Hand-over note, after the visit to the garden brand

They sell only online and want a robotic lawn mower with a camera deck, for owners who won't bury a boundary wire. Volume is 50,000 a year. Two kinds of return hurt them: machines damaged in the parcel, and whole machines sent back for a blunt blade or a tired battery.

What it has to do:
- Keep 1,500 m² of lawn cut within a 12-hour day, recharging itself in between.
- Cut at least 200 mm wide, at a height that the owner can set from 35 to 55 mm. Cutter speed is 3,200 rpm, on which their cut-quality promise rests.
- Run 2.5 hours on a charge, at an average draw of 60 W.
- Climb a 40% slope, and start on it.
- Stay under 65 dB(A) sound power.
- Live outdoors and be hosed down: IP56.
- Meet IEC 60335-2-107. Blades stand still within 2 s of a stop or a lift, fingers and feet are kept from them, and the stop control on top can be hit without aiming.
- Notice what it runs into, without upsetting the cameras' aim.
- Weigh no more than 15 kg, so that one adult can carry it.
- Ship ready to use in a carton of 750 x 500 x 500 mm inside, and survive a 600 mm drop in it.
- Let the owner change blades and battery at home with hand tools.

What already exists:
- The charging dock, for an 18 V machine, gives 3 A. Its two spring fingers stand 56 mm apart and 70 mm above the ground, and reach up to 60 mm in under the tail.
- The positioning beacons. Their aerial for the mower is a whip 12 mm thick and 146 mm long on an M6 stud. It must stand clear above the rest of the machine.

---

**What lawn and slope ask for**

I start with the day's work. At 18 V and 60 W, a pack of 8.7 Ah lasts 18 x 8.7 / 60 = 2.6 h, and the dock refills it in 8.7 / 3 = 2.9 h. Twelve hours then hold about 6.2 h of mowing. With 0.2 m of useful width, 0.5 m/s and a fifth lost to turns, that gives 290 m²/h, or 1,800 m² a day. So I want 0.5 m/s, which is 43 rpm on a 220 mm wheel.

The slope sizes the drives. I plan on 13.4 kg, or 131 N. On 40% the weight pulls back with 49 N, and rolling in grass (0.08 assumed) adds 10 N: 59 N x 0.11 m / 2 = 3.2 N m a wheel. A 42 mm brushless planetary gearmotor gives 4 N m lasting and 6 at the peak.

Two driven wheels steer by their difference in speed, and two casters carry the other end. Which end drives is the first real choice. I estimate the centre of mass 82 mm from the driven axle, 130 mm high, with the casters touching 324 mm away. Driven from the rear, the wheels press with 111 N on the slope and need a grip of 59 / 111 = 0.53. Driven from the front they keep 72 N and need 0.82, too much for turf. So the rear wheels drive, and the pack lies low between them.

Each wheel's load, three times 55 N for shocks, hangs 20 mm outside the outer of two 6801 bearings set 13 mm apart. That bearing sees 165 x 33 / 13 = 420 N, plus 28 x 110 / 13 = 240 N from a side force at the ground, against a static rating near 0.9 kN. The shaft carries a 9 mm hexagon. A plastic wheel straight on it would take about 25 MPa at the corners at 6 N m, reversed at every turn. A die-cast aluminium hub carries a 17 mm hexagon into the wheel instead, which brings this to 7 MPa. The wheel is glass-filled PP with a lugged TPE tread moulded over it.

The casters also sense a lift: each 8 mm stem slides 10 mm down through a plain bush by its own weight, and a magnet on its top leaves a Hall sensor. A spring would make the drop surer, but there is no load to spare for it. On 40% the nose is held down by 3.7 N m. Rolling takes about 1.0 and a start at 0.5 m/s² takes 0.9, which leaves 5.5 N at the casters, against 4 N of their own weight.

**A cutter that meets stones**

A steel bar of 220 x 40 x 2.5 mm would carry 39 J at 3,200 rpm, all of it aimed at the stone and the shaft. I hang three 0.6 mm stainless blades on a nylon disc. Each carries 1.2 J, is held out by 26 N, and folds back when it strikes. They sweep 220 mm. An 80 W brushless motor turns the disc directly, without gears that would whine. Wound for 3,200 rpm on 18 V, it would drop to about 3,200 x 15 / 18 = 2,670 rpm as the pack falls to 15 V. So it is wound for 3,200 rpm on 15 V, and its controller holds it there. To stop the disc in 2 s takes about 0.13 N m (8 x 10⁻⁴ kg m² x 335 rad/s / 2), roughly half the motor's rating, so its shorted windings do the braking.

The motor sits in a cup that slides in a well of the chassis. Two opposite pins in the cup ride on two ramps of an acetal cam under a knob. One ramp alone would push 26 mm off the axis and lean the cup across its 0.4 mm of play, about 1 mm at the blades. A lead of 72 mm turns 75 degrees each way into 30 to 60 mm of cut. So steep a ramp doesn't hold itself: 11 N of cutter puts 0.13 N m on the knob. A sprung ball in thirteen notches holds 0.22 N m. The cup is PBT, because nylon swells by some 0.4% when wet, and on 90 mm that would eat nearly all the play.

The blade shield rises and falls with the cutter, and its edge stays 3 mm below the blades. Grass enters at front and rear between teeth with 10.5 mm gaps, narrower than a 12 mm test finger. Beyond the last tooth each mouth ends after about 9 mm at its foot. Sides that lean out further, to 16 mm, would let a finger in to the blades. A finned guard between the casters and a comb behind the cutter keep feet out.

**A shell that gives, cameras that don't**

The whole outer shell is the bumper. It floats on four rubber mounts, and magnets over Hall sensors report its movement. Cameras on the shell would swing with it by 0.7 degrees, which is 37 mm at 3 m. They stand instead on a deck screwed to the chassis, in an opening of the shell.

The wheel arches leave 9 mm, so the shell gets 5 mm rearward, ending on two rubber buffers, and 6.8 mm forward, ending where its collar meets the deck. That is short: 13.4 kg at 0.5 m/s is 1.7 J, or 340 N on average over 5 mm. The mower must slow down for what it sees.

The aerial stands on the left rear shoulder. Its foot is at 272 mm, above the panoramic lens's dome at 264. From 450 mm away its mounting hides about 4 degrees of that lens's view.

**Keeping the hose out**

The chassis is a glass-filled PP tub with a PC-ABS cover, 14 screws and a 4 mm silicone cord squeezed to 3.2. A rubber bellows closes the well under the sliding cup, and lip seals close the wheel shafts.

The deck has a lid and a stop button, and sealing both moving parts would be fragile. I let rain in there: it falls down two shafts through the deck's dry room and out underneath. The 74 x 30 mm stop button rests on two springs over a sealed switch at each end. Pressing either end opens the stop loop, which clears a latch, cuts the motors' supply and brakes.

At 50,000 a year nearly every plastic piece is injection moulded, with draft and rounded inside corners. ASA takes the sun. The cup's mould parts across its keys, so its sliding face needs no draft. The cam's ramps face up, so nothing has to unscrew. Caster stems are bent from rod. Blades are stamped, hardened and ground, and the compute module's heat sink is sawn from an extrusion. Motors, pack, cameras, compute module, radio, switches and bearings are bought.

**Leads, assembly and service**

The drive motors' leads loop forward and up to the main board's front edge, and the battery's wires leave its bay through a notch and reach the board's left edge. The cutter's two leads have a bow for its 30 mm of travel. Leads from the shell drop through drip loops to raised grommets. The deck plugs into the chassis as it is set down.

Casters and drives go into the tub first, then contacts, board and battery, the cutter's cup and the cover. Shell and deck follow, and the blades and wheels come last. To lift the deck, one opens the lid and removes the knob and four screws. A blade is held by one screw. A plain one would need fresh thread lock at every change, and without it a blade could be thrown. So every set of blades comes with new screws that carry a nylon locking patch, and the old screws go out with the old blades. The battery lies behind a bottom hatch with six screws and a strap with two.

**Against the brief**

- Lawn: 1,800 m² a day on paper with 200 mm of width, but 1,400, a miss, with the 155 mm of the shield's mouths. The end of a charge runs slower, so this is to be tested.
- Cut: 30 to 60 mm high, met. The blades sweep 220 mm, but the shield's mouths are only about 155 mm wide at their foot. Grass beyond them is bent under the rim and must rise again to be cut, so the 200 mm of width are to be tested. If it doesn't, the mouths must widen, with more teeth. Speed: on 18 V the motor could turn 3,200 x 18 / 15 = 3,840 rpm, and on 15 V it still reaches 3,200 at its rated load. That leaves nothing for losses in the leads on an empty pack, and the windings carry about a fifth more current than if wound for 18 V: to be tested. Mowing must end above 15 V by what the leads lose, or the winding suit less.
- Running time: 2.6 h at 60 W from a new pack's full rating. That is only 4% over the target, and cold or age would use it up: to be tested. Whether an old pack must still last 2.5 h is to be asked; it would need more capacity.
- Slope: torque is met at 3.2 of 4 N m, and at 3.6 for a start at 0.5 m/s². Grip is to be tested. One wheel pulling alone would need 6.4 N m, above its peak, so the mower may not pivot on a standing wheel there. The lightly loaded casters could also report a false lift; then it must start more gently or carry its mass lower.
- Noise, IP56, the 2 s stop and the standard as a whole: to be tested. The owner reseats the hatch's gasket, which is a risk to the seal until it is glued to the hatch. The four Hall boards lie outside the seals; their potting isn't in the model yet. Lifted by the tail, the mower keeps its casters loaded, and a tilt sensor that allows the slope lets the drive wheels rise 120 mm with the blades turning. So the stop at a lift is not met there: a rear lift sensor must be added.
- Guards: the gaps between the teeth, and those beyond the last ones, are narrower than a 12 mm finger. That and the foot probe are to be tested.
- Bumps: sensed, but a blow from behind or from the side ends on the camera deck, and can upset the cameras' aim: not met. Buffers on the chassis must end the forward and sideways strokes too, before the collar meets the deck. Forward they have to take up to 1.7 J within 6.8 mm. Where chassis and shell can carry them, how stiff they must be and how much room the collar leaves at the sides is to be worked out, and then tested.
- Mass: 13.4 of 15 kg, met.
- Carton: 658 x 432 x 418 mm in 750 x 500 x 500, met.
- Drop: to be tested. With 25 mm of crush it means 24 g. Standing on its wheels, each caster would take 400 N, which puts 360 MPa into the stem, enough to bend soft 304. The packing must carry the tub.
- Dock: the contacts are 56 mm apart and 22 wide, cover the 70 mm height, and lie 50 mm in under the tail. Met.
- Aerial and stop control: the aerial's foot is 8 mm above the dome, and the button stands 5 mm above the lid for 2.6 mm of travel, met.
- Blades and battery: hand tools only, met. The blades are safe only on the new screws that come with them; an owner who puts worn ones back still risks a thrown blade. Before release, the disc's inserts must be made to lock the thread themselves.

The model that follows doesn't yet have the buffers against blows from behind and from the side, the rear lift sensor, the Hall boards' potting or the locking inserts. All four hold up its release, because you asked for steady cameras, a stop at every lift, IP56 and blades that the owner can change safely.

design.py (build123d, millimetres) builds the pieces and their assembly, and ends with product, the parts list, where each made piece names the folder of its shop programs. Its other words: bodies: what moves as one, the first standing still; joins: how the copies of a body hold; joints: a tree, each at 0 in the pose drawn; stops: copies that meet at the end of a range; followers: pushed along until they touch; rolls: how it runs on the floor; springs: their two ends; cables: drawn only; order: each copy with the way it comes from, and how far; show: about six seconds of the product at work; along: threaded on before the wire is fixed; yearly: how many are made in a year; spec: the ratings, loads, sizes and flows of such a product; turn: leaves its place by turning; drives: what moves each axis. Part 1 of 4:

FILE: design.py
"""Robotic lawn mower with a camera deck. The nose points to -y; the origin lies on the ground under the middle of the rear axle.

Covers and chassis are drawn where they sit; wheels, casters, the cutter and small parts about their own axis.
"""

import functools
import math

from build123d import *


# ---- General
WALL, THICK = 3.0, 3.5  # walls of small and of large mouldings
DRAFT = 1.5
RIB = 1.8
COVE, SMALL_COVE = 1.5, 1  # radii of the mouldings' inside corners; the small one in thin walls, and beside a seat
SEAM = 0.2  # between curved covers
SIDES = (1, -1)
UP, DOWN, ACROSS = (0, 0, 1), (0, 0, -1), (1, 0, 0)
LARGE = {"d": 3.9, "head": (7.4, 3.2), "pilot": 3.1, "clear": 4.5, "boss": 7.6}  # thread-forming screws
SMALL = {"d": 2.9, "head": (5.5, 2.4), "pilot": 2.3, "clear": 3.4, "boss": 6.0}
INSERT_D, INSERT_L = 5, 6  # brass insert M4
MAGNET_D, MAGNET_H = 6, 2
SMALL_SEAL = (9, 1.2)  # O-ring under a charge contact or a deck screw's tower
TIGHT = 0.08  # a moulded seat is this much smaller than the bearing or knurled pin in it; the bearings are also shut in at both ends

# ---- Shell and skirts. An outline is the left half of a ring, from the nose to the tail, as control points of a spline.
# Each rib of the shell: foot, top of the lip, two handles, edge of the opening.
SHELL_RIBS = [
    ((35, -429, 108), (35, -428, 112), (34, -411, 135), (32, -394, 156), (30, -376, 175)),
    ((80, -427, 107), (80, -426, 111), (75, -409, 134), (70, -392, 155), (66, -374, 175)),
    ((118, -426, 107), (118, -425, 111), (110, -408, 134), (102, -391, 155), (95, -373, 174)),
    ((148, -418, 107), (147, -417, 111), (138, -402, 134), (127, -387, 155), (116, -370, 174)),
    ((166, -384, 108), (165, -383, 112), (154, -373, 135), (142, -361, 156), (128, -348, 175)),
    ((181, -350, 109), (180, -349, 113), (167, -341, 137), (153, -331, 159), (137, -322, 178)),
    ((192, -316, 110), (191, -316, 114), (176, -310, 140), (160, -304, 163), (143, -297, 183)),
    ((192, -275, 111), (191, -275, 115), (176, -274, 142), (159, -273, 166), (142, -272, 187)),
    ((192, -220, 113), (191, -220, 117), (176, -228, 145), (159, -237, 170), (141, -246, 191)),
    ((193, -168, 115), (192, -168, 119), (176, -186, 147), (158, -203, 173), (141, -220, 195)),
    ((202, -126, 116), (198.5, -134, 120), (177, -156, 149), (157, -176, 176), (140, -196, 198)),
    ((204, -112, 118), (196.5, -131, 136), (174, -140, 158), (155, -157, 180), (140, -172, 202)),
    ((204, -101, 160), (197.5, -121, 166), (173, -127, 177), (153, -136, 190), (139, -144, 206)),
    ((205, -80, 190), (198, -98, 199), (175, -103, 206), (153, -106, 204), (138, -108, 211)),
    ((205, -52, 212), (197, -61, 226), (181, -63, 233), (157, -62, 223), (138, -60, 218)),
    ((205, 0, 226), (197, 0, 239), (184, -2, 243), (160, -4, 235), (138, -4, 227)),
    ((205, 56, 210), (198, 60, 223), (187, 62, 238), (158, 52, 239), (132, 36, 231)),
    ((205, 92, 172), (202, 100, 187), (192, 99, 223), (152, 88, 240), (117, 61, 232)),
    ((199, 126, 172), (198, 126, 180), (186, 122, 218), (141, 119, 241), (102, 85, 232)),
    ((171, 166, 178), (170, 165, 182), (163, 159, 222), (131, 149, 242), (88, 106, 232)),
    ((135, 201, 186), (135, 200, 190), (131, 195, 231), (114, 178, 242), (72, 122, 232)),
    ((88, 206, 190), (88, 205, 194), (87, 202, 238), (80, 190, 242), (48, 124, 232)),
    ((40, 206, 192), (40, 205, 196), (40, 202, 240), (36, 190, 242), (22, 124, 232)),
]
ARCH_R = 119
SHUT_OFF = 4  # the skirts' ends leave the arch at this lean, on which the mould's halves close
LEDGE_DROP, LEDGE_W = 9, 10.5  # the shell's seat for the collar
COLLAR_EDGE = [
    (29, -367, 188), (62, -366, 188), (89, -364, 187), (108, -363, 187), (118, -344, 188), (123, -320, 190), (126, -296, 193), (126, -272, 196),
    (126, -246, 199), (126, -220, 202), (125, -196, 204), (125, -172, 207), (125, -144, 210), (125, -108, 215), (125, -60, 221), (125, -4, 228),
    (120, 31, 231), (106, 54, 232), (91, 77, 232), (78, 97, 232), (66, 110, 232), (45, 111, 232), (21, 111, 232),
]
COLLAR_LAND = 1.5  # where the collar is steep, both its edges end in a land
COLLAR_SHARES = (0.09, 0.33, 0.55, 0.8, 0.94)  # where its screws lie along the edge
COLLAR_BOSS, COLLAR_SOCKET, COLLAR_PAD, COLLAR_PILOT = 5.8, 2.5, 3, 7.5  # its bosses stand in sockets of the ledge
COLLAR_PLAY, COLLAR_HOLE = 1.6, 4  # sockets and screw holes leave room for the two mouldings to shrink unlike
SKIRT_Z, BAND_Z, TAIL_Z = 42, 77, 80
SKIRT_PLAN = [(36, -448), (82, -448), (122, -448), (159, -439), (182, -403), (204, -361), (217, -325), (216, -278), (216, -220), (216, -168), (216, -126), (216, -100), (216, -80)]
SKIRT_LEDGE = 19
FRONT_SCREWS = [(60, -415, 107), (152, -378, 108), (178, -280, 111), (180, -175, 115)]  # skirt to shell
REAR_SCREWS = [(174, 137, 175), (125, 184, 186), (45, 193, 192)]
NOTCH_X, NOTCH_Z = 118, 60
FINS, FIN_T, FIN_DEPTH = 9, 1.6, 18
FLOAT, YAW = (-6.8, 5), 0.7  # the shell gives this far along y, and swings this far
BUFFER_AT, BUFFER_D, BUFFER_L, BUFFER_STEM = (27, -406, 92), 20, 10, 6  # rubber buffers on the chassis end the shell's stroke
MOUNTS = [(135, -180, 149), (128, 150, 180)]  # feet of the rubber mounts
MOUNT_D, MOUNT_H, MOUNT_PLATE, MOUNT_STUD, SHELF_X = 15, 20, 1.5, 10, 155
BUMP_AT, BUMP_Z, BUMP_GAP = (136, -225), 152, 8  # Hall board under a magnet of the shell
ANTENNA_AT, ANTENNA_Z, ANTENNA_TOP = (100, 128), 238, 418
FERRULE_D, FERRULE_H, FERRULE_THREAD, FERRULE_STUD = 18, 31, 12, 15
WHIP_D, WHIP_RIBS, WHIP_RIB_Z, WHIP_RIB_PITCH = 12, 6, 22, 5.5
WING_SPAN, WING_H, WING_BASE = 36, 31, 3
RAIN_AT, RAIN_Z, RAIN_D, RAIN_PITCH = (-100, 130), 234, 22, 10
ELECTRODE_D, ELECTRODE_L, ELECTRODE_HEAD = 3, 12, (6, 2)

# ---- Camera deck
FRAME_EDGE = [(28, -375, 241), (62, -372, 239), (92, -368, 236), (108, -361, 235), (117, -328, 233), (131, -290, 232), (129, -245, 232), (128, -130, 232), (126, -20, 233), (123, 30, 235), (106, 61, 236), (83, 100, 236), (67, 114, 236), (30, 114, 236)]
FRAME_CREASE = [(26, -364, 243), (56, -362, 243), (82, -359, 242), (94, -352, 242), (95, -322, 242), (95, -286, 242), (94, -245, 242), (93, -130, 242), (92, -20, 242), (91, 26, 242), (86, 56, 242), (74, 90, 242), (60, 100, 242), (28, 100, 242)]
FRAME_FLAT = [(24, -352), (48, -352), (66, -352), (75, -346), (75, -318), (75, -284), (75, -245), (75, -130), (75, -20), (75, 24), (75, 56), (72, 78), (52, 82), (26, 82)]
FRAME_LIP = 2.2
DECK_TOP, DECK_Z = 244, 186
DECK_FOOT = [(28, -358), (60, -357), (86, -355), (101, -352), (109, -326), (117, -290), (117, -245), (117, -130), (116, -20), (114, 25), (98, 53), (77, 89), (61, 102), (28, 102)]
DECK_RIM = [(28, -372), (61, -369), (90, -365), (104, -358), (113, -327), (126, -290), (124, -245), (122, -130), (118, -20), (116, 26), (100, 54), (79, 90), (63, 104), (28, 104)]
DECK_SCREWS, DECK_POSTS = [(42, -214), (44, -37)], [(78, -298), (85, -95), (70, 40)]  # the deck stands on posts of the inner cover, and is screwed down under the lid
SEAL_GAP, SEAL_BEAD = 2, (2.6, 2.8)  # foamed beads seal the deck: the gap that they close, their width and height
RIM_EASE = {3: 0.3, 10: 0.6, 11: 0.3, 12: -0.4}  # these points of the rim lie lower, the last one higher, where the frame twists round its corners
DRAIN_AT, DRAIN_D, GUTTER_AT, GUTTER_W, DECK_VENT = (47, -135), 6, (43.5, 55), 5, (-62, 5)
LINK_AT, LINK_D, LINK_STUD, LINK_FLANGE, LINK_SPIGOT = (0, -10), 16, 9, (22, 2), 14  # the deck plugs into the chassis as it is set down
FRAME_SCREWS, FRAME_SEAT = [(84, -328), (84, -195), (84, -40), (54, 85)], 214  # frame to deck
CHEEK_T = 2.2
CHEEK_SIDE = [(-380, 205), (-350, 204), (-322, 200), (-268, 203), (-130, 217), (-45, 227), (-45, 245), (-287, 245), (-287, 227.5), (-234, 225.5), (-234, 219), (-343, 219), (-345, 245), (-380, 245)]  # y, z
CHEEK_FRONT = [(91, 245), (108, 200)]  # x, z of its slanted front edge
BAR_Z, BAR_T, BAR_PEG, BAR_PEGS = 222.5, 3.6, 3, (-280, -250)
BAR_PLAN = [(100, -341), (132, -341), (131, -239), (118, -236), (118, -292), (124, -292), (124, -333), (100, -333)]
BAR_SLOT = [(114, -337), (128, -337), (127.5, -296), (126.3, -296), (126.3, -335.3), (114, -335.3)]
WINDOW_X, WINDOW_Z, WINDOW_T, WINDOW_Y, WINDOW_LEAN = 44, (190, 234.5), 2, -357.5, 14.5
MASK_X, MASK_Z, MASK_DEPTH, FISHEYE_PORT = 38, (200, 229), (3.2, 5.6), (26, 20)  # the sunk panel behind the window
LOUVRES, LOUVRE_Z, LOUVRE_PITCH, LOUVRE_H, LOUVRE_DEPTH, LOUVRE_X = 5, 195, 6.5, 3.6, 1.4, (56, 96)
FISHEYE_X, RANGER_X, EYE_Z, EYE_Y = -17, 14, 214, -360
FISHEYE_LENSES, RANGER_LENSES = [(0, 17)], [(-7, 10), (8, 7)]  # x, diameter
PANEL_X, PANEL_FRONT, PANEL_SEAM, PANEL_CROWN, PANEL_R = 64.5, -344, -239, 2, 20
PANEL_SCREWS, CUP_Z = [(48, -326), (48, -256)], 232
CONSOLE_SCREWS = [(76, -290), (76, -130), (76, 26), (36, -352.5), (28, 82.5)]  # along both sides and across both ends, they draw the frame onto the console's gasket
LID_REAR, LID_NOTCH, LID_OPEN, OPENING_REAR = 51, (39, 31), 90, 56.5
HINGE_Y, HINGE_Z, HINGE_PIN = 48, 237.5, (3, 18)
TAIL_T, TAIL_REACH, TAIL_DROP, TAIL_TOP, LANE_W, LANE_COVE = 4.2, 20.5, 11.5, 240, 5.6, 0.6  # the lid's tails, which stop it when open
CATCH_Y = -233  # the lid's magnet
SCOOP_X, SCOOP_Y, SCOOP_Z, SCOOP_R, GRIP_X = 38, (-206, -160), (243, 236), 6, 30
GRIP_REAR, GRIP_Z = -143, 226  # a fence behind the lid's grip shuts off the view into the console
LENS_Y, BEZEL_D, BEZEL_Z, DOME_D, DOME_H = -310, (54, 49), (245, 253), 42, 11
CAMERA_D, CAMERA_PCD, CAMERA_Z = 30, 41, 241.5
STOP_Y, STOP_SIZE, STOP_TOP = 51, (74, 30), 251
STOP_FLOOR, STOP_TRAVEL, STOP_POST_X, STOP_GUIDE, STOP_WALL = 229, 2.6, 7.5, 220, 2.2
SWITCH_X, SWITCH_TRAVEL, STOP_PLUNGER = 27, 3, 237  # a switch under each end of the button
SHAFTS = [((109, 101), 12.5, -176), ((36, 23), 8, STOP_Y)]  # size, corner and y of the wet shafts under the knob and the stop button
WELL_X, WELL_Y, WELL_Z = 54, (-226, -28), 206  # the console under the lid
CONSOLE_REAR, CONSOLE_GASKET = 78, (5, 1.5)
LID_RIB_X, LID_RIB_Z, TRAY_Z = 58, 228.5, 225
KEYS_Y, KEYS_SIZE, KEYS_Z, KEYS_HOLES = -82, (80, 76), 196.3, [(34, -32), (34, 32)]
KEY_X, KEY_Y, DISPLAY_Y, DISPLAY_SIZE, FILM_T = (-24, -8, 8, 24), 18, -12, (44, 24, 5), 0.25
VISION_Y, VISION_SIZE, VISION_Z, VISION_HOLES = -281, (120, 76), 197, [(54, -32), (54, 32)]
MODULE_SIZE, MODULE_STACK, MODULE_HOLES, SOC_SIZE = (55, 40, 1.2), 1.5, [(24, -16.5), (24, 16.5)], (15, 1.4)  # compute module in the CM4 format, with its processor
MODULE_PLUG_X, MODULE_ROWS = -2.5, 17
SINK_PAD, SINK_ROOM, SINK_H, SINK_FINS, SINK_FOOT = 2, 7.5, 23, 12, 13
RADIO_AT, RADIO_SIZE, RADIO_PITCH, RADIO_Z = (-86, -100), (38, 56, 14), 66, 196
BOARD_T = 1.6

# ---- Chassis
TUB_PLAN, TUB_R = [(58, -358), (112, -290), (112, -112), (135, -75), (135, 105), (85, 160)], 24
RIM_Z, FLANGE_Z, FLANGE_W, GROOVE_W, CORD = 146, 140, 7, 5, 4
FLOOR_Z, CUTTER_FLOOR_Z, STEP_Y, TUB_WALL = 62, 108, -56, 4
TUB_COVE = TUB_WALL / 2
RIM_SCREWS = [(28, -369.5), (123.5, -272), (123.5, -145), (146.5, -52), (146.5, 60), (103.5, 157), (45, 171.5)]
COVER_Z, COVER_TOP, COVER_LEAN, TURRET_R = RIM_Z + 0.2, 172, 14, 64
REAR_GROMMET, LIFT_GROMMET, BUMP_GROMMET = (62, 128), (86, -258), (86, -232)  # one for each round lead
GROMMET_D, GROMMET_T, GROMMET_Z, VENT_AT, VENT_D = 12, 1.5, COVER_TOP + 3, (-70, 88), 12  # the vent lies over the buzzer, and lets its sound out
BAY_Y, BAY_SIZE, PACK_Y, PACK_SIZE, PACK_PAD, PACK_PAD_SIZE = 22, (76, 120), 15, (70, 100, 58), 2, (60, 90)  # the pack lies between the wheel motors
BAY_TOP = FLOOR_Z + PACK_SIZE[2] + 1.5
PLUG_SIZE, PLUG_SEAT, PLUG_Y, PLUG_PITCH = (14, 9, 14), 6, 73, 4.2  # the lead's plug, in a socket at the pack's end
STRAP_SIZE, STRAP_PITCH = (106, 24, 1), 94
HATCH_SIZE, HATCH_GASKET, HATCH_EARS = (122, 134), (5, 3), [(68, BAY_Y + y) for y in (-41, 0, 41)]
CONTACT_X, CONTACT_Y, CONTACT_W, CONTACT_T, CONTACT_LEGS = 28, 145, 22, 0.8, (7, 14.5, 24)
CONTACT_SLEEVE = (4.2, 6)  # brass, through the tub's floor
ISOLATOR_AT, ISOLATOR_D, ISOLATOR_L, ISOLATOR_TURN = (0, 118), 19, 26, 90  # the main switch, under the tail
MAIN_Y, MAIN_SIZE, MAIN_Z, MAIN_HOLES = 76, (170, 110), 134, [(76, -30), (62, 30), (18, -4)]
MAIN_PEGS = [(15.7, -47.55), (28.3, -47.55), (77.55, -7.2), (77.55, 1.2), (47.65, -49.55), (52.35, -49.55), (-47.65, -49.55), (-52.35, -49.55)]  # holes for the pegs of its Molex sockets
HALL_SIZE, HALL_PITCH = (46, 14), 38
COMB_X, COMB_Y, COMB_PITCH, COMB_Z = 90, (-40, -28), 18, SKIRT_Z + 2
NOSE_X, NOSE_REAR, NOSE_LIP, NOSE_SCREWS = 40, -305, 12, [(27, -345), (27, -315)]  # the guard between the casters
# Sockets, by their place along a board's edge
MAIN_FRONT = {"left wheel": 50, "right wheel": -50, "cutter": 22, "deck": -12, "left lift": 79, "right lift": -79, "left bump": 68, "right bump": -68}
MAIN_LEFT, MAIN_REAR = {"battery": PLUG_Y - MAIN_Y, "switch": 22}, (45, 46)
VISION_FRONT, VISION_REAR, KEYS_LEFT = {"radio": -36, "fisheye": -19, "ranger": 16, "panorama": 34}, {"main": 34, "keys": 16}, -14

# ---- Drive wheels
WHEEL_R, WHEEL_X, WHEEL_W = 110, 160, 45
AXLE_Z = WHEEL_R
LUGS, LUG_PLAN = 18, [(96.5, 8.4), (102, 3.6), (WHEEL_R, 2)]  # radius, half width
RIM_R, TREAD_R, WHEEL_COVER_R, WHEEL_COVER_Z = 92, 98, 86, 53
KEY_PLAN = [(RIM_R - 2, 4), (RIM_R - 0.6, 4), (RIM_R + 0.3, 1.5, SMALL_COVE), (TREAD_R + 3, 1.5)]  # the key in a lug, on a flared foot
WEB_Z, HUB_Z, SPOKES, BEAD, HOOKS = (32.5, 36), 16, 12, 0.5, 6
SPOKE_TURN = 5  # the spokes meet the rim between its keys
PAD_X, PAD_BORE, PAD_SCREWS, PAD_GASKET, PAD_GASKET_D = 147, 48, [(21, 31), (21, -31)], 2, (49, 57)
GEAR_D, GEAR_L, MOTOR_L, GEAR_PCD, SHAFT_D, SHAFT_HEX = 42, 48, 52, 35, 12, 9
DRIVE_HEX, DRIVE_FLANGE = 17, (26, 2.5)  # the metal hub between shaft and wheel
HOUSING_T, NOSE_D, NOSE_L, WHEEL_BEARING, WHEEL_BEARING_Z, LIP_SEAL = 4, 27, 26, (12, 14.9, 21, 5), (0, 13), (22, 7)  # bearings 6801

# ---- Casters
CASTER_AT, CASTER_TRAIL, CASTER_R, CASTER_W, CASTER_DROP = (110, -350), 26, 40, 36, 10
STEM_D, STEM_BEND, STEM_SIDE, STEM_KNEE, STEM_END = 8, 12, 41, 80, -26
CASTER_BEARING, CASTER_BEARING_Z, TOWER_D, HOOD_Z = (10, 13.5, 22, 6), (102, 119), 27.5, 88  # bearings 6900; the tower hangs over the stem as a hood
BUSH_BORE, BUSH_FLANGE = 8.06, (15, 1)  # plastic, so that the stem drops freely
ROLLER_BEARING, ROLLER_HUB = (8, 12.5, 22, 7), 28  # bearings 608
CASTER_RIM, SHIM, CROSS_PIN = 33.5, (8, 12, 1), (2.5, 12)
STEM_TOP = CASTER_BEARING_Z[1] + CASTER_BEARING[3] + CASTER_DROP
CAP_TURN, CAP_TOP = 51.5, 150.6

# ---- Cutter, drawn at a cut of 45
CUTTER_Y, CUT_R, CUT_Z, CUT_TRAVEL = -180, 110, 45, 15
BLADES, BLADE_SIZE, BLADE_PIVOT, BLADE_HOLE, BLADE_BEVEL = 3, (35, 18, 0.6), 85, 5.8, 20
SHOULDER, SHOULDER_HEAD, RELIEF = (5.5, 1.4), (10, 2.6), (3.1, 1.2)
DISC_R, DISC_Z, DISC_TOP = 96, CUT_Z + SHOULDER[1], 57
HUB_D, HUB_T, HUB_PILOT, HUB_NECK, HUB_TOP, HUB_PCD = 44, 6, 14, 20, 71, 31
CUTTER_SHAFT, CUTTER_D, CUTTER_L, CUTTER_PCD, CUTTER_SEAL = 8, 57, 42, 38, (48, 1.5)
CUP_R, CUP_Z0, CUP_TOP, KEY_SIZE, SHIELD_PCD = 45, 73, 166, (3, 3), 72
SHIELD_R, SHIELD_Z, GUARD_Z, MOUTH_Z = 117, 63, 42, CUT_Z + 8
TEETH, TOOTH_PITCH, TOOTH_REACH = 11, 13.5, 4  # a comb in each mouth of the shield
BELLOWS_R, BELLOWS_T, BELLOWS_LIP, BELLOWS_FOLDS, CLAMP_PCD, CLAMP_SCREWS = (50.5, 60), 0.8, 1.25, 3, 140, 8
GUIDE_TOP, GUIDE_LANDS, GUIDE_PLAY = CUP_TOP - CUT_TRAVEL, 8, 0.2
OUTLET_R, OUTLET_TURN, OUTLET_W, OUTLET_Z, OUTLET_NOTCH = 35, 45, 13, 112, 138  # the motor's leads leave at its side, and rise outside the cam
FOLLOWER_Z, FOLLOWER_PIN, FOLLOWER_REACH, FOLLOWER_BOSS = 160, (5, 32), 22, 10.5  # one on each side
CAM_R, CAM_Z, CAM_SHAFT, CAM_LEAD, CAM_RUNOUT, CAM_SLOT = (24, 27.5), 135, 20, 72, 9, 7
CAM_COLLAR, CAM_CLIP = 196, (36, 0.5)
KNOB_TURN = 360 * CUT_TRAVEL / CAM_LEAD
KNOB_R, KNOB_TOP, KNOB_STEM, KNOB_SEAT, SETTINGS = 31, 228, 14, 199, 13
DETENT_R, DETENT_Z, DETENT_DEPTH, DETENT_FLANK, DETENT_BALL, DETENT_FLOOR = 24, 209.5, 1.6, 50, 5, 195.5
BALL_Z = DETENT_Z + DETENT_DEPTH - DETENT_BALL / 2 / math.sin(math.radians(DETENT_FLANK))
DETENT_SPRING = {"wire": 0.7, "outer": 4.8, "active_coils": 7, "free_length": 13, "fitted_length": 10.5}
STOP_SPRING = {"wire": 0.9, "outer": 11, "active_coils": 6, "free_length": 25, "fitted_length": STOP_TOP - STOP_WALL - STOP_FLOOR}


# ---- Shapes that many pieces share

CUT, KEEP = Mode.SUBTRACT, Mode.INTERSECT


def slope(angle):
    return math.tan(math.radians(angle))


def polar(r, angle):
    return r * math.cos(math.radians(angle)), r * math.sin(math.radians(angle))


def circle_of(count, diameter, start=0.0):
    return [polar(diameter / 2, start + k * 360 / count) for k in range(count)]


def pairs(places):
    """Each place on the left and on the right."""
    return [(side * x, *rest) for x, *rest in places for side in SIDES]


def both(*shapes):
    return [s for shape in shapes for s in (shape, shape.mirror(Plane.YZ))]


def rod(at, d, length, axis=UP, draft=0.0):
    """A round post or hole from a point along an axis; it narrows by the draft."""
    plane = Plane(at, z_dir=axis)
    return Solid.make_cone(d / 2, d / 2 - length * slope(draft), length, plane) if draft else Solid.make_cylinder(d / 2, length, plane)


def boss(mouth, length, axis, screw):
    """A screw boss, from its mouth along the axis to its root."""
    return rod(mouth, screw["boss"], length, axis, -0.75)


def pilot(mouth, depth, axis, screw):
    """The cored hole of a screw boss."""
    return rod(mouth, screw["pilot"], depth, axis, 0.55)


def block(x, y, z):
    """A box between two values on each axis."""
    return Solid.make_box(abs(x[1] - x[0]), abs(y[1] - y[0]), abs(z[1] - z[0]), Plane((min(x), min(y), min(z))))


def outline(points, plane=Plane.XY, r=0.0):
    """A polygon on a plane, its corners rounded by r; a corner with a third value has that radius."""
    clockwise = sum(a[0] * b[1] - a[1] * b[0] for a, b in zip(points, [*points[1:], points[0]])) < 0
    face = Face(Wire.make_polygon([(*p[:2], 0) for p in (points[::-1] if clockwise else points)]))
    for *corner, radius in (p for p in points if len(p) > 2):
        face = face.fillet_2d(radius, [v for v in face.vertices() if math.dist((v.X, v.Y), corner) < 1e-6])
    return plane * (face.fillet_2d(r, face.vertices()) if r else face)


def oblong(size, r, at=(0, 0, 0)):
    x, y = size[0] / 2, size[1] / 2
    return outline([(-x, -y), (x, -y), (x, y), (-x, y)], Plane(at), r)


def drawn(face, length, draft=0.0):
    """A sketch drawn out along its normal, or against it; it narrows by the draft."""
    face = face if length > 0 else -face
    way = face.normal_at() * abs(length)
    return Solid.extrude_taper(face, way, draft) if draft else Solid.extrude(face, way)


def prism(points, plane, length):
    return drawn(outline(points, plane), length)


def lathed(points):
    """A half section (radius, z), turned about z."""
    return Solid.revolve(outline(points, Plane.XZ), 360, Axis.Z)


def rib(a, b, root, tip, t=RIB):
    """A rib between two points in plan, t thick at its root, with draft toward its tip."""
    run = Vector(*b) - Vector(*a)
    plane = Plane(((a[0] + b[0]) / 2, (a[1] + b[1]) / 2, root), x_dir=run, z_dir=UP)
    return drawn(plane * oblong((run.length, t), 0), tip - root, 0.55)


def end_edges(shape, end):
    """The edges of a shape's lowest (0) or highest (-1) face."""
    return shape.edges().group_by(Axis.Z)[end]


def roots(shape, *levels):
    """The sharp inside corners in which walls rise from, or hang under, the level faces at these heights."""
    faces, found = [(face, face.center().Z) for face in shape.faces()], []
    for floor, z in faces:
        if floor.geom_type == GeomType.PLANE and abs(way := floor.normal_at().Z) > 0.9999 and any(abs(z - level) < 1e-4 for level in levels):
            walls = {edge: face for face, high in faces if (high - z) * way > 1e-3 for edge in face.edges()}
            found += [edge for edge in floor.edges() if edge in walls and abs(walls[edge].normal_at(edge @ 0.5).Z) < 0.5]
    return found


def flatted(d, z, length):
    """A round with one flat, 1 deep."""
    return rod((0, 0, z), d, length) & block((-d, d / 2 - 1), (-d, d), (z, z + length))


def hexagon(across, z):
    return outline(circle_of(6, across / math.cos(math.radians(30))), Plane.XY.offset(z))


def seal_groove(seal, way):
    """The groove of an O-ring (bore, cord) in a face at z = 0; it squeezes the cord by a quarter."""
    bore, cord = seal
    r, half, deep = (bore + cord) / 2, cord * 2 / 3, 0.75 * cord * way
    return lathed([(r - half, 0), (r + half, 0), (r + half, deep), (r - half, deep)])


def tower(at, d, top, t=WALL):
    """A hollow cone that carries a screw's head inside its tip: the cone, and the room in it."""
    way, high = (UP if top > at[2] else DOWN), abs(top - at[2])
    tip = Vector(at[0], at[1], top)
    return rod(tip, d, high, -Vector(way), -DRAFT), rod(tip - Vector(way) * t, d - 4.8, high + 2, -Vector(way), -DRAFT)


# ---- Sculpted skins


def ring(points, z=None):
    """Control points of half a ring, as they are or laid level at z."""
    return [Vector(p[0], p[1], p[2] if z is None else z) for p in map(tuple, points)]


def inward(points):
    """For each control point, the step in plan that moves the ring in by 1."""
    flip = lambda p: Vector(-p.X, p.Y, p.Z)
    run = [flip(points[0]), *points, flip(points[-1])]
    legs = [Vector(a.Y - b.Y, b.X - a.X, 0).normalized() for a, b in zip(run, run[1:])]
    return [(a + b) / (1 + a.dot(b)) for a, b in zip(legs, legs[1:])]


def inset(points, by=0.0, up=0.0):
    return [p + n * by + Vector(0, 0, up) for p, n in zip(points, inward(points))]


def between(a, b, share):
    return [p + (q - p) * share for p, q in zip(a, b)]


def cove(before, corner, after, reach=COVE):
    """Three rings that round a corner; they reach this far toward the rings on either side."""
    first, last = ([c + (p - c).normalized() * reach for p, c in zip(row, corner)] for row in (before, after))
    return first, between(between(first, last, 0.5), corner, 0.5), last


def curve(points):
    """The spline of half a ring; it meets the centre plane squarely."""
    poles = [Vector(0, points[0].Y, points[0].Z), *points, Vector(0, points[-1].Y, points[-1].Z)]
    spans = len(poles) - 3
    return Edge.make_bspline(poles, [0] * 3 + list(range(spans + 1)) + [spans] * 3, 3)


def skin(*bands, closed=False):
    """A solid through rings. A tuple of rings is one smooth face; all other steps are ruled. Either the last ring leads back to the first, or both are level and capped."""
    runs = [list(band) if isinstance(band, tuple) else [band] for band in bands]
    faces = [Shell.make_loft([Wire([curve(r)]) for r in run]).face() for run in runs if len(run) > 1]
    faces += [Face.make_surface_from_curves(curve(a[-1]), curve(b[0])) for a, b in zip(runs, runs[1:] + runs[:1] * closed) if a[-1] is not b[0]]
    faces += [face.mirror(Plane.YZ) for face in faces]
    if not closed:
        faces += [Face(Wire([curve(r), curve(r).mirror(Plane.YZ)])) for r in (runs[0][0], runs[-1][-1])]
    return Solid(Shell(faces))


# ---- The floating shell

SHELL_FOOT, SHELL_LIP, SHELL_LOW, SHELL_HIGH, SHELL_EDGE = (ring(row) for row in zip(*SHELL_RIBS))
COLLAR_SCREWS = [tuple(round(v, 1) for v in curve(inset(SHELL_EDGE, 5.6, 1.2 - LEDGE_DROP - COLLAR_SOCKET)) @ share) for share in COLLAR_SHARES]
ELECTRODES = [(RAIN_AT[0] + side * RAIN_PITCH / 2, RAIN_AT[1]) for side in SIDES]
ANTENNA_PAD = 3.5
PAD_T = 5  # under a screw's head, on a sloping ledge


def arch(r=ARCH_R):
    """The left wheel's opening."""
    return rod((WHEEL_X + 8, 0, AXLE_Z), 2 * r, 140, ACROSS)


def shell_rings(depth=0.0, count=5):
    """Rings from the lip up to the opening, depth under the outer face."""
    rows = []
    for t in (k / (count - 1) for k in range(count)):
        a, b, c = between(SHELL_LIP, SHELL_LOW, t), between(SHELL_LOW, SHELL_HIGH, t), between(SHELL_HIGH, SHELL_EDGE, t)
        a, b = between(a, b, t), between(b, c, t)
        row = between(a, b, t)
        run = [row[0] - Vector(2 * row[0].X, 0, 0), *row, row[-1] - Vector(2 * row[-1].X, 0, 0)]
        normals = [((q - p).normalized() + (r - q).normalized()).cross(v - u).normalized() for p, q, r, u, v in zip(run, run[1:], run[2:], a, b)]
        if t < 1:
            rows.append([p - n * depth for p, n in zip(row, normals)])
        else:  # the last ring ends on the wall that drops to the ledge
            steps = [n * -0.6 * depth for n in inward(row)]
            rows.append([p + s - Vector(0, 0, (s.dot(n) + depth) / n.Z) for p, s, n in zip(row, steps, normals)])
    return tuple(rows)


def shell_middle():
    """Rings along the middle of the shell's wall, from its foot to its ledge."""
    low = -LEDGE_DROP - THICK / 2
    return inset(SHELL_FOOT, THICK / 2, -0.5), shell_rings(THICK / 2), inset(SHELL_EDGE, 0, low), inset(SHELL_EDGE, LEDGE_W + 1, low), ring(inset(SHELL_EDGE, LEDGE_W + 6), 150)


def collar_sockets():
    return [rod(at, COLLAR_BOSS + COLLAR_PLAY, COLLAR_SOCKET + 1, UP, -DRAFT) for at in pairs(COLLAR_SCREWS)]


def make_shell():
    edge, low, inner = SHELL_EDGE, -LEDGE_DROP - THICK, shell_rings(THICK)[::-1]
    drop, ledge, heel = inset(edge, 1.2), inset(edge, LEDGE_W, -LEDGE_DROP), inset(edge, -1.4, low)
    shoulder = cove(heel, *inner[:2])
    under = skin(ring(inset(SHELL_FOOT, THICK / 2), 90), *shell_middle())
    hanging = [(at, LARGE["boss"], LARGE["pilot"]) for at in pairs(FRONT_SCREWS + REAR_SCREWS)]
    hanging += [((x, y, z + MOUNT_H), 2 * INSERT_D, INSERT_D - 0.4) for x, y, z in pairs(MOUNTS)]
    magnets = pairs([(*BUMP_AT, BUMP_Z + BUMP_GAP)])
    hanging += [(at, 9, MAGNET_D - 1.5) for at in magnets]
    with BuildPart() as shell:
        add(skin(
            inset(SHELL_FOOT, 0, -1), SHELL_FOOT, shell_rings(), drop, cove(drop, inset(edge, 1.5, -LEDGE_DROP), ledge), ledge,
            inset(edge, LEDGE_W, low), heel, shoulder, (shoulder[-1], *inner[1:]), inset(SHELL_FOOT, THICK, -1), closed=True,
        ))
        add(both(arch()), mode=CUT)
        # bosses for the skirts, the rubber mounts and the bump magnets
        add((Compound([rod(at, d, 70, UP, -0.6) - rod(at, bore, 32, UP, 0.55) for at, d, bore in hanging]) & under).solids())
        # pads under the collar's screws, level seat of the antenna, dish of the rain sensor
        add([rod((x, y, z - COLLAR_PAD), 11, COLLAR_PAD + COLLAR_SOCKET) for x, y, z in pairs(COLLAR_SCREWS)] + [rod((*ANTENNA_AT, ANTENNA_Z), WING_SPAN + 1, 6.5, DOWN, -DRAFT), rod((*RAIN_AT, RAIN_Z - 3.5), RAIN_D + 4, 3.2, UP, -DRAFT)])
        add([
            *(rod(at, MAGNET_D, MAGNET_H) for at in magnets), *(rod((x, y, z + MOUNT_H), INSERT_D, INSERT_L) for x, y, z in pairs(MOUNTS)),
            *collar_sockets(), *(rod(at, COLLAR_HOLE, 10, DOWN) for at in pairs(COLLAR_SCREWS)),
            rod((*ANTENNA_AT, ANTENNA_Z - ANTENNA_PAD), WING_SPAN - 5, 10, DOWN, -DRAFT), rod((*ANTENNA_AT, ANTENNA_Z), FERRULE_THREAD + 0.4, 10, DOWN),
            rod((*RAIN_AT, RAIN_Z), RAIN_D - 4, 8, UP, -35), *(rod((*at, RAIN_Z), ELECTRODE_D - 0.1, 10, DOWN) for at in ELECTRODES),
        ], mode=CUT)
    return shell.part


def skirt_rings(depth=0.0):
    """Bottom edge, crease and top edge of both skirts, depth inside their outer face."""
    top = inset(SHELL_FOOT, -0.6, -1 - SEAM)
    tail = len(SKIRT_PLAN)
    bottom = ring(SKIRT_PLAN, SKIRT_Z + 1) + ring(inset(top, -3.2)[tail:], TAIL_Z)
    crease = ring(inset(bottom, 1.5)[:tail], BAND_Z) + between(bottom, top, 0.5)[tail:]
    return inset(bottom, depth), inset(crease, depth, -0.3 * depth), inset(top, 0.7 * depth, -depth)


def skirt_wall():
    outer, inner = skirt_rings(), skirt_rings(THICK)
    lip = inset(outer[2], SKIRT_LEDGE, -THICK)
    return skin(inset(outer[0], 0, -1), *outer, inset(outer[2], SKIRT_LEDGE), lip, cove(lip, inner[2], inner[1]), inner[1], inner[0], inset(inner[0], 0, -1), closed=True)


def skirt_gap(way):
    """The left wheel's opening in the front skirt (-1), which widens upward, or in the rear one (1), which widens downward."""
    y, z = polar(way * ARCH_R, SHUT_OFF)
    run = polar(way * ARCH_R, SHUT_OFF - 90)
    leave, end = (y, AXLE_Z + z), (y + run[0], AXLE_Z + z + run[1])
    section = Wire([Edge.make_three_point_arc(leave, (0, AXLE_Z + way * ARCH_R), (-y, leave[1])), *Wire.make_polygon([(-y, leave[1]), (-end[0], end[1]), end, leave], close=False).edges()])
    return Solid.extrude(Plane.YZ.offset(WHEEL_X - 20) * Face(section), (160, 0, 0))


def skirt_notch(more=0.0):
    """The opening across the nose that holds the fins."""
    x, lean = NOTCH_X + more, 60 * slope(3)
    return prism([(-x, NOTCH_Z + more), (x, NOTCH_Z + more), (x + lean, 0), (-x - lean, 0)], Plane.XZ.offset(400), 200)


def skirt_pads(places):
    return [rod(at, 9, PAD_T + 1, DOWN) for at in pairs(places)], [rod(at, LARGE["clear"], 10, DOWN) for at in pairs(places)]


def make_front_skirt():
    nose, pads = SKIRT_PLAN[0][1], skirt_pads(FRONT_SCREWS)
    fin = [(nose + 1.6, SKIRT_Z), (nose + 3, SKIRT_Z), (nose + FIN_DEPTH, NOTCH_Z - 4), (nose + FIN_DEPTH + 0.8, 101), (nose + 2.8, BAND_Z), (nose + 2.2, NOTCH_Z + 2), (nose + 1.2, NOTCH_Z + 1)]
    places = [(k + 1) * 2 * NOTCH_X / (FINS + 1) - NOTCH_X for k in range(FINS)]
    with BuildPart() as skirt:
        add(skirt_wall())
        add(block((-300, 300), (-60, 300), (0, 300)), mode=CUT)
        add([*both(skirt_gap(-1)), skirt_notch()], mode=CUT)
        add([prism(fin, Plane.YZ.offset(x - 5), 10) & rib((x, nose - 5), (x, nose + 30), 102, SKIRT_Z - 1, FIN_T + 1.1) for x in places])
        # the plate that meets the buffers, braced to the middle fins
        back, top, foot = BUFFER_AT[1] - FLOAT[1], 105, BUFFER_AT[2] - BUFFER_D / 2
        add([rib((-NOSE_X, back - WALL / 2), (NOSE_X, back - WALL / 2), top, foot, WALL)] + [rib((x, nose + FIN_DEPTH - 1), (x, back - 1), top, foot + 1, 2.2) for x in places if abs(x) < NOSE_X])
        add(pads[0])
        add(pads[1], mode=CUT)
    return skirt.part


def make_rear_skirt():
    pads = skirt_pads(REAR_SCREWS)
    with BuildPart() as skirt:
        add(skirt_wall())
        add(block((-300, 300), (-500, 58), (0, 300)), mode=CUT)
        add(both(skirt_gap(1)), mode=CUT)
        add(pads[0])
        add(pads[1], mode=CUT)
    return skirt.part


def collar_rings(down=0.0, land=0.0):
    """Foot and top edge of the collar, lowered by down; they move in by land, as far as the collar is steep."""
    foot, edge = inset(SHELL_EDGE, 1.8), ring(COLLAR_EDGE)
    steps = [n * land * (q - p).normalized().Z - Vector(0, 0, down) for p, q, n in zip(foot, edge, inward(edge))]
    return [[p + s for p, s in zip(row, steps)] for row in (foot, edge)]


def collar_middle():
    """Rings within the collar's wall, from its outer edge to its inner one."""
    return collar_rings(WALL / 2)[0], collar_rings(WALL / 2, COLLAR_LAND)[1]


def make_collar():
    middle = collar_middle()
    under = skin(ring(middle[0], 150), *middle, ring(middle[1], 155))
    with BuildPart() as collar:
        add(skin(*collar_rings(), collar_rings(0.8, COLLAR_LAND)[1], *collar_rings(THICK, COLLAR_LAND)[::-1], collar_rings(THICK - 1)[0], closed=True))
        add((Compound([rod(at, COLLAR_BOSS, 30, UP, -0.6) for at in pairs(COLLAR_SCREWS)]) & under).solids())
        add([pilot(at, COLLAR_PILOT, UP, SMALL) for at in pairs(COLLAR_SCREWS)], mode=CUT)
    return collar.part


def make_antenna_ferrule():
    r, stud = FERRULE_D / 2, FERRULE_THREAD / 2
    with BuildPart() as ferrule:
        # M12 x 1 stud with its relief; the bore passes the lead and is tapped M6 for the whip
        revolve(outline([(2.5, -FERRULE_STUD), (stud - 0.8, -FERRULE_STUD), (stud, 0.8 - FERRULE_STUD), (stud, -2), (stud - 0.8, -2), (stud - 0.8, 0), (r, 0),
                         (r, FERRULE_H - 2), (r - 2, FERRULE_H), (3, FERRULE_H), (3, FERRULE_H - 10), (2.5, FERRULE_H - 10)], Plane.XZ), Axis.Z)
    return ferrule.part


def make_antenna_collar():
    r = FERRULE_D / 2 + 0.2
    with BuildPart() as collar:
        revolve(outline([(r, WING_BASE), (WING_SPAN / 2, WING_BASE), (WING_SPAN / 2 - 2, WING_H), (r + 0.6, WING_H)], Plane.XZ), Axis.Z)
        add(drawn(oblong((WING_SPAN + 4, 13), 0, (0, 0, WING_BASE)), WING_H, 3), mode=KEEP)
        fillet(collar.edges().group_by(Axis.Z)[-1], 1.5)
        add(rod((0, 0, 0), WING_SPAN + 0.6, WING_BASE, UP, DRAFT))
        add(both(drawn(oblong((3.4, 7.5), 1, (13.5, 0, 0)), WING_H - 3, 1.2)), mode=CUT)  # cored from below
        add(rod((0, 0, 0), FERRULE_THREAD + 0.4, WING_BASE), mode=CUT)
    return collar.part


def make_rain_electrode():
    (head, high), r = ELECTRODE_HEAD, ELECTRODE_D / 2
    with BuildPart() as pin:
        revolve(outline([(0, -ELECTRODE_L), (r - 0.3, -ELECTRODE_L), (r, 0.5 - ELECTRODE_L), (r, 0), (head / 2, 0), (head / 2, high / 2), (head / 4, high), (0, high)], Plane.XZ), Axis.Z)
    return pin.part


# ---- The camera deck

FRAME_RIM = ring(FRAME_EDGE)
CONSOLE_Z = DECK_TOP - WALL
PLATE_Z = CONSOLE_Z - 1  # the console's plate leaves two thirds of its gasket's thickness


def frame_rings(down=0.0):
    return ring(FRAME_FLAT, DECK_TOP - down), inset(ring(FRAME_CREASE), 0, -down), inset(FRAME_RIM, 0, -down * FRAME_LIP / WALL)


def deck_rings(depth=0.0):
    """Foot and rim of the deck's body, depth inside its outer face. The rim follows the frame's underside, across the seal's gap."""
    plan, (_, crease, edge) = ring(DECK_RIM, 0), frame_rings(WALL)
    rim = []
    for k, (p, n, a, b) in enumerate(zip(plan, inward(plan), edge, crease)):
        share = (p + n * max(depth, 0) - a).dot(n) / (b - a).dot(n)
        rim.append(p + n * depth + Vector(0, 0, a.Z + share * (b.Z - a.Z) - SEAL_GAP - RIM_EASE.get(k, 0)))
    return inset(ring(DECK_FOOT, DECK_Z), depth), rim


def deck_solid(depth):
    """All that lies further in than depth."""
    return skin(*deck_rings(depth), ring(FRAME_FLAT, 260))


def window_slab(half, z, depths):
    """A slab that leans with the deck's face, between two depths behind it."""
    y = lambda high, depth: WINDOW_Y - (high - DECK_Z) * slope(WINDOW_LEAN) + depth
    return prism([(y(z[0], depths[0]), z[0]), (y(z[0], depths[1]), z[0]), (y(z[1], depths[1]), z[1]), (y(z[1], depths[0]), z[1])], Plane.YZ.offset(-half), 2 * half)


def deck_face_cuts(reach=400):
    """Louvres, the window's seat, and the sunk panel with the sensors' ports, open to the front."""
    slots = []
    for k in range(LOUVRES):
        z, end = LOUVRE_Z + k * LOUVRE_PITCH, LOUVRE_X[1] - 2.4 * k
        slots += both(prism([(LOUVRE_X[0], z), (end, z), (end - 1.3, z + LOUVRE_H), (LOUVRE_X[0], z + LOUVRE_H)], Plane.XZ.offset(340), reach - 340))
    seat = window_slab(WINDOW_X + 0.5, (WINDOW_Z[0] - SEAM, WINDOW_Z[1] + SEAM), (360 - reach, WINDOW_T + 0.1))
    behind = Plane.XZ.offset(-EYE_Y - 5)
    ports = [drawn(behind * oblong(FISHEYE_PORT, 5, (FISHEYE_X, EYE_Z, 0)), 12, -1)] + [rod((RANGER_X + x, behind.origin.Y, EYE_Z), d + 0.6, 12, (0, -1, 0), -1) for x, d in RANGER_LENSES]
    return [*(Compound(slots) - deck_solid(LOUVRE_DEPTH)).solids(), seat.fuse(window_slab(MASK_X, MASK_Z, (0, MASK_DEPTH[0])), *ports)]


def bar_holes(reach=140):
    return [rod((117, y, BAR_Z), BAR_PEG + 0.2, reach - 117, ACROSS) for y in BAR_PEGS]


EYE_SCREWS = [(x, EYE_Y + 24) for x in (FISHEYE_X - 8, FISHEYE_X + 8, RANGER_X - 8, RANGER_X + 8)]
EYE_SEAT = 197
VISION_SCREWS = [(x, VISION_Y + y) for x, y in pairs(VISION_HOLES)]
RADIO_SCREWS = [(RADIO_AT[0], RADIO_AT[1] + side * RADIO_PITCH / 2) for side in SIDES]
SHAFT_TOPS = [z - WALL - SEAL_GAP for z in (WELL_Z, STOP_FLOOR)]
DRY_SCREWS = pairs(DECK_SCREWS[1:])  # the deck's screws that stand outside the shafts


def deck_towers():
    return [tower((*at, DECK_Z + 1), 14, FRAME_SEAT) for at in pairs(FRAME_SCREWS)]


def shaft_plan(k, depth=0.0):
    """The top of a wet shaft, depth inside its outer face."""
    size, corner, y = SHAFTS[k]
    return oblong([v - 2 * depth for v in size], corner - depth, (0, y, SHAFT_TOPS[k]))


def make_deck_body():
    foot, rim = deck_rings(THICK)
    floor, towers = DECK_Z + THICK, deck_towers()
    small = [(*at, EYE_SEAT) for at in EYE_SCREWS] + [(*at, VISION_Z) for at in VISION_SCREWS] + [(*at, RADIO_Z) for at in RADIO_SCREWS]
    with BuildPart() as deck:
        add(skin(*deck_rings(), rim, ring(between(foot, rim, 0.06), floor)))
        # inside: towers for the frame, and shafts that lead the console's rain down through the dry room and out under the deck
        add([cone for cone, _ in towers] + [drawn(shaft_plan(k), floor - 1 - top, -0.55) - drawn(shaft_plan(k, WALL), floor - 2 - top, 0.55) for k, top in enumerate(SHAFT_TOPS)])
        fillet(roots(deck.part, floor), COVE)
        add(window_slab(WINDOW_X + 4, (DECK_Z + 1, WINDOW_Z[1] + 1), (2, MASK_DEPTH[1])))
        add(deck_face_cuts() + both(*bar_holes()), mode=CUT)
        # bosses for the cameras, the vision board and the radio, floor ribs, holes for plug, vent and drains
        add([boss(at, at[2] - floor + 1, DOWN, SMALL) for at in small])
        ribs = Compound([rib((-x, y), (x, y), floor - 1, floor + 4) for x, y in ((104, -219), (104, -140), (104, -25), (80, 68))])
        add((ribs - drawn(shaft_plan(0, WALL / 2), DECK_Z - SHAFT_TOPS[0])).solids())
        add([room for _, room in towers] + [rod((*at, FRAME_SEAT), LARGE["clear"], 5, DOWN) for at in pairs(FRAME_SCREWS)], mode=CUT)
        add([rod((*at, DECK_Z), LARGE["clear"], THICK) for at in pairs(DECK_SCREWS)] + [pilot(at, at[2] - DECK_Z - 1, DOWN, SMALL) for at in small], mode=CUT)
        add([Pos(LINK_AT) * flatted(LINK_D + 0.3, DECK_Z, THICK), rod((*DECK_VENT, DECK_Z), VENT_D + 0.3, THICK)] + [Pos(*at, floor) * seal_groove(SMALL_SEAL, -1) for at in DRY_SCREWS], mode=CUT)
        add([rod((0, CUTTER_Y, DECK_Z), CAM_CLIP[0] + 4, THICK)] + [rod((*at, DECK_Z), DRAIN_D, THICK) for at in pairs([DRAIN_AT, (STOP_POST_X, STOP_Y)])], mode=CUT)
    return deck.part


def make_rim_bead():
    outer, inner = deck_rings()[1], deck_rings(THICK)[1]
    share = (1 - SEAL_BEAD[0] / THICK) / 2
    a, b = between(outer, inner, share), between(inner, outer, share)
    with BuildPart() as bead:
        add(skin(a, b, inset(b, 0, SEAL_BEAD[1]), inset(a, 0, SEAL_BEAD[1]), closed=True))
    return bead.part


def make_shaft_bead(k):
    margin = (WALL - SEAL_BEAD[0]) / 2
    with BuildPart() as bead:
        extrude(shaft_plan(k, margin), SEAL_BEAD[1])
        extrude(shaft_plan(k, WALL - margin), SEAL_BEAD[1], mode=CUT)
    return bead.part


def make_sensor_window():
    with BuildPart() as window:
        add(window_slab(WINDOW_X, WINDOW_Z, (0, WINDOW_T)))
    return window.part


def cheek_rings(out):
    """The cheek lies on the deck's wall, and runs on past the rim to hide the seal."""
    foot, rim = deck_rings(-0.1 - out)
    return foot, between(foot, rim, 1.02)


def cheek_outline():
    """What the left cheek covers, seen from the side and from the front."""
    (x0, z0), (x1, z1) = CHEEK_FRONT
    return prism(CHEEK_SIDE, Plane.YZ, 200) & prism([(x0, z0), (x1, z1), (x1, 190), (200, 190), (200, z0)], Plane.XZ, 400)


@functools.cache
def make_left_cheek():
    with BuildPart() as cheek:
        add(skin(*cheek_rings(CHEEK_T), *cheek_rings(0)[::-1], closed=True))
        add(cheek_outline(), mode=KEEP)
    return cheek.part


def make_right_cheek():
    with BuildPart() as cheek:
        add(make_left_cheek().mirror(Plane.YZ))
    return cheek.part


@functools.cache
def make_left_bar():
    plane = Plane.XY.offset(BAR_Z - BAR_T / 2)
    deck = deck_solid(-SEAM) & block((0, 200), (-400, -200), (200, BAR_Z + BAR_T / 2))
    with BuildPart() as bar:
        extrude(outline(BAR_PLAN, plane, 1), BAR_T)
        extrude(outline(BAR_SLOT, plane), BAR_T, mode=CUT)
        add(drawn(deck.faces().sort_by(Axis.Z)[-1], -BAR_T), mode=CUT)
        add([rod((118.5, y, BAR_Z), BAR_PEG, 8, ACROSS) for y in BAR_PEGS])
    return bar.part


def make_right_bar():
    with BuildPart() as bar:
        add(make_left_bar().mirror(Plane.YZ))
    return bar.part


def panel_plan(x, front, rear, radii, z):
    """An oblong with one radius at its front corners and another at its rear ones."""
    face = outline([(-x, front), (x, front), (x, rear), (-x, rear)], Plane.XY.offset(z))
    for y, r in zip((front, rear), radii):
        face = face.fillet_2d(r, [v for v in face.vertices() if abs(v.Y - y) < 1e-6])
    return face

def make_deck_frame():
    root = CONSOLE_Z + 0.6
    with BuildPart() as frame:
        add(skin(*frame_rings(), *frame_rings(WALL)[::-1]))
        extrude(panel_plan(PANEL_X + 0.5, PANEL_FRONT - 0.5, OPENING_REAR, (PANEL_R + 0.5, 1.5), CONSOLE_Z - 1), 5, mode=CUT)
        extrude(oblong((STOP_SIZE[0] + 2, STOP_SIZE[1] + 2), 7, (0, STOP_Y, CONSOLE_Z - 1)), 5, mode=CUT)
        # bosses for the deck's body and the console
        add([boss((*at, FRAME_SEAT), root - FRAME_SEAT, UP, LARGE) for at in pairs(FRAME_SCREWS)] + [boss((*at, CUP_Z), root - CUP_Z, UP, SMALL) for at in pairs(CONSOLE_SCREWS)])
        add([pilot((*at, FRAME_SEAT), root - FRAME_SEAT - 1, UP, LARGE) for at in pairs(FRAME_SCREWS)] + [pilot((*at, CUP_Z), root - CUP_Z - 1, UP, SMALL) for at in pairs(CONSOLE_SCREWS)], mode=CUT)
    return frame.part


def crown(down=0.0):
    """All that lies under the crowned top of panel and lid, lowered by down."""
    r = (PANEL_X**2 + PANEL_CROWN**2) / (2 * PANEL_CROWN)
    z, x = DECK_TOP + PANEL_CROWN - down, 2 * PANEL_X
    edge = z - r + math.sqrt(r * r - x * x)
    section = Wire([Edge.make_three_point_arc((-x, -420, edge), (0, -420, z), (x, -420, edge)), *Wire.make_polygon([(x, -420, edge), (x, -420, 150), (-x, -420, 150), (-x, -420, edge)], close=False).edges()])
    return Solid.extrude(Face(section), (0, 540, 0))


CAMERA_SCREWS = [(x, LENS_Y + y) for x, y in circle_of(3, CAMERA_PCD, 90)]


def make_top_panel():
    with BuildPart() as panel:
        extrude(panel_plan(PANEL_X, PANEL_FRONT, PANEL_SEAM - 0.3, (PANEL_R, 1), CONSOLE_Z), 10)
        add(crown(), mode=KEEP)
        add(drawn(panel_plan(PANEL_X - WALL, PANEL_FRONT + WALL, PANEL_SEAM - 0.3 - WALL, (PANEL_R - WALL, 1), CONSOLE_Z - 1), 10) & crown(WALL), mode=CUT)  # a level rim stays, for the gasket
        add(rod((0, LENS_Y, CAMERA_Z), BEZEL_D[0] - 2, 2))
        add([boss((*at, CUP_Z), 11, UP, SMALL) for at in pairs(PANEL_SCREWS)])
        add([pilot((*at, CUP_Z), 10, UP, SMALL) for at in pairs(PANEL_SCREWS)], mode=CUT)
        add([rod((0, LENS_Y, BEZEL_Z[0]), BEZEL_D[0] + 0.6, 5), rod((0, LENS_Y, CAMERA_Z), CAMERA_D + 0.4, 8)], mode=CUT)
        add([rod((*at, CAMERA_Z), SMALL["boss"] + 0.5, 8) for at in CAMERA_SCREWS], mode=CUT)
    return panel.part


def scoop(more=0.0):
    """The finger recess of the lid, or the wall round it."""
    (front, rear), (shallow, deep) = SCOOP_Y, SCOOP_Z
    mouth = oblong((2 * (SCOOP_X + more), rear - front + 2 * more), SCOOP_R + more, (0, (front + rear) / 2, 247))
    over_floor = prism([(front - 3, shallow - more + 0.9), (rear + 3, deep - more - 0.6), (rear + 3, 250), (front - 3, 250)], Plane.YZ.offset(-PANEL_X), 2 * PANEL_X)
    return drawn(mouth, -15, 8) & over_floor


def grip_slot():
    """The recess is open under its rear edge: a finger hooks in there, and rain runs out."""
    slot = prism([(-GRIP_X - 1, 230), (GRIP_X + 1, 230), (GRIP_X, DECK_TOP), (-GRIP_X, DECK_TOP)], Plane.XZ.offset(2 - SCOOP_Y[1]), -6.5)
    return slot & crown(WALL)


HINGE_X = LID_RIB_X - 7  # the pins' inner ends


def hinge_bore(d, reach=80):
    return rod((HINGE_X, HINGE_Y, HINGE_Z), d, reach - HINGE_X, ACROSS)


def make_lid():
    root, low, end = CONSOLE_Z + 1.5, HINGE_Z - TAIL_DROP, HINGE_Y + TAIL_REACH
    tail = prism([(6, root), (14, low), (end, low), (end + 0.2, TAIL_TOP), (LID_REAR + 0.1, TAIL_TOP), (LID_REAR - 0.1, root)], Plane.YZ, 100)
    edge = prism([(WELL_Y[0], 250), (WELL_Y[0], CONSOLE_Z - 1), (-60, LID_RIB_Z), (20, LID_RIB_Z), (20, 250)], Plane.YZ, 100)
    with BuildPart() as lid:
        extrude(panel_plan(PANEL_X, PANEL_SEAM + 0.3, LID_REAR, (1, 5), CONSOLE_Z - 1), 10)
        extrude(oblong((2 * LID_NOTCH[0], 60), 6, (0, LID_NOTCH[1] + 30, CONSOLE_Z - 1)), 10, mode=CUT)
        add(crown() - crown(WALL), mode=KEEP)
        add(scoop(2.5) & crown(WALL / 2))
        fillet(lid.edges(Select.NEW), SMALL_COVE)
        add(scoop(), mode=CUT)
        add(grip_slot(), mode=CUT)
        add([rib((-GRIP_X - 5, GRIP_REAR), (GRIP_X + 5, GRIP_REAR), root + 1, GRIP_Z), *both(rib((GRIP_X + 4, SCOOP_Y[1] + 1), (GRIP_X + 4, GRIP_REAR), root + 1, GRIP_Z + 4))])
        # edge ribs that end in the hinge's tails, and the seat of the catch's magnet
        add(both(rib((LID_RIB_X, 0), (LID_RIB_X, end + 2), root, low - 1, TAIL_T) & tail, rib((LID_RIB_X, WELL_Y[0] + 4), (LID_RIB_X, HINGE_Y), root, low, 2.4) & edge))
        fillet(lid.edges(Select.NEW).filter_by_position(Axis.Z, CONSOLE_Z, root).filter_by_position(Axis.Y, WELL_Y[0], LID_REAR - 1), SMALL_COVE)
        add(rod((0, CATCH_Y, CONSOLE_Z), MAGNET_D + 3, 3))
        add(both(hinge_bore(HINGE_PIN[0] + 0.3)) + [rod((0, CATCH_Y, CONSOLE_Z), MAGNET_D, MAGNET_H)], mode=CUT)
    return lid.part


def make_lens_bezel():
    (foot, top), high = (d / 2 for d in BEZEL_D), BEZEL_Z[1] - BEZEL_Z[0]
    seat, bore, low = DOME_D / 2 + 0.5, CAMERA_D / 2 + 0.2, CAMERA_Z - BEZEL_Z[0]
    places = circle_of(3, CAMERA_PCD, 90)
    with BuildPart() as bezel:
        revolve(outline([(foot - 2, 0), (foot, 0), (foot, 1.2), (foot - 0.4, high - 3.5), (top, high), (seat, high), (seat, high - 1), (bore, high - 1), (bore, high - 3), (top - 0.3, high - 3, SMALL_COVE)], Plane.XZ), Axis.Z)
        add([boss((*at, low), high - 2 - low, UP, SMALL) for at in places])
        add([pilot((*at, low), high - 3 - low, UP, SMALL) for at in places], mode=CUT)
    return bezel.part


def make_lens_dome():
    r, t = DOME_D / 2, 1.6
    ball = (r * r + DOME_H**2) / (2 * DOME_H)
    centre = Plane((0, 0, 1 + DOME_H - ball))
    with BuildPart() as dome:
        add(Solid.make_sphere(ball, centre))
        add(Solid.make_sphere(ball - t, centre), mode=CUT)
        add(rod((0, 0, 0), DOME_D, 2 * DOME_H), mode=KEEP)
    return dome.part


def console_hollows(more=0.0):
    """The well for knob and keys, the pocket for hinge and stop button, and the tray for the lid's ribs, grown by more."""
    top, length = PLATE_Z - min(more, 1), WELL_Y[1] - WELL_Y[0]
    well = drawn(oblong((2 * (WELL_X + more), length + 2 * more), 12 + more, (0, sum(WELL_Y) / 2, top)), WELL_Z - more - top, 2)
    x, button, rear = PANEL_X + 1.5 + more, STOP_SIZE[0] / 2 + 1.5 + more, STOP_Y + STOP_SIZE[1] / 2 + 1.5 + more
    plan = [(x, LID_NOTCH[1] + 3 - more), (x, OPENING_REAR + 2 + more), (button, OPENING_REAR + 2 + more), (button, rear)]
    pocket = drawn(outline(plan + [(-a, b) for a, b in plan[::-1]], Plane.XY.offset(top), 2), STOP_FLOOR - more - top, 1)
    tray = drawn(oblong((2 * (LID_RIB_X + 3.5 + more), length + 6 + 2 * more), 3 + more, (0, sum(WELL_Y) / 2 + 5, top)), TRAY_Z - more - top, 2)
    return [hollow.fillet(SMALL_COVE if more else COVE, end_edges(hollow, 0)) for hollow in (well, pocket, tray)]


TAIL_FLOOR = HINGE_Z - math.hypot(TAIL_REACH, TAIL_DROP) - 1.5
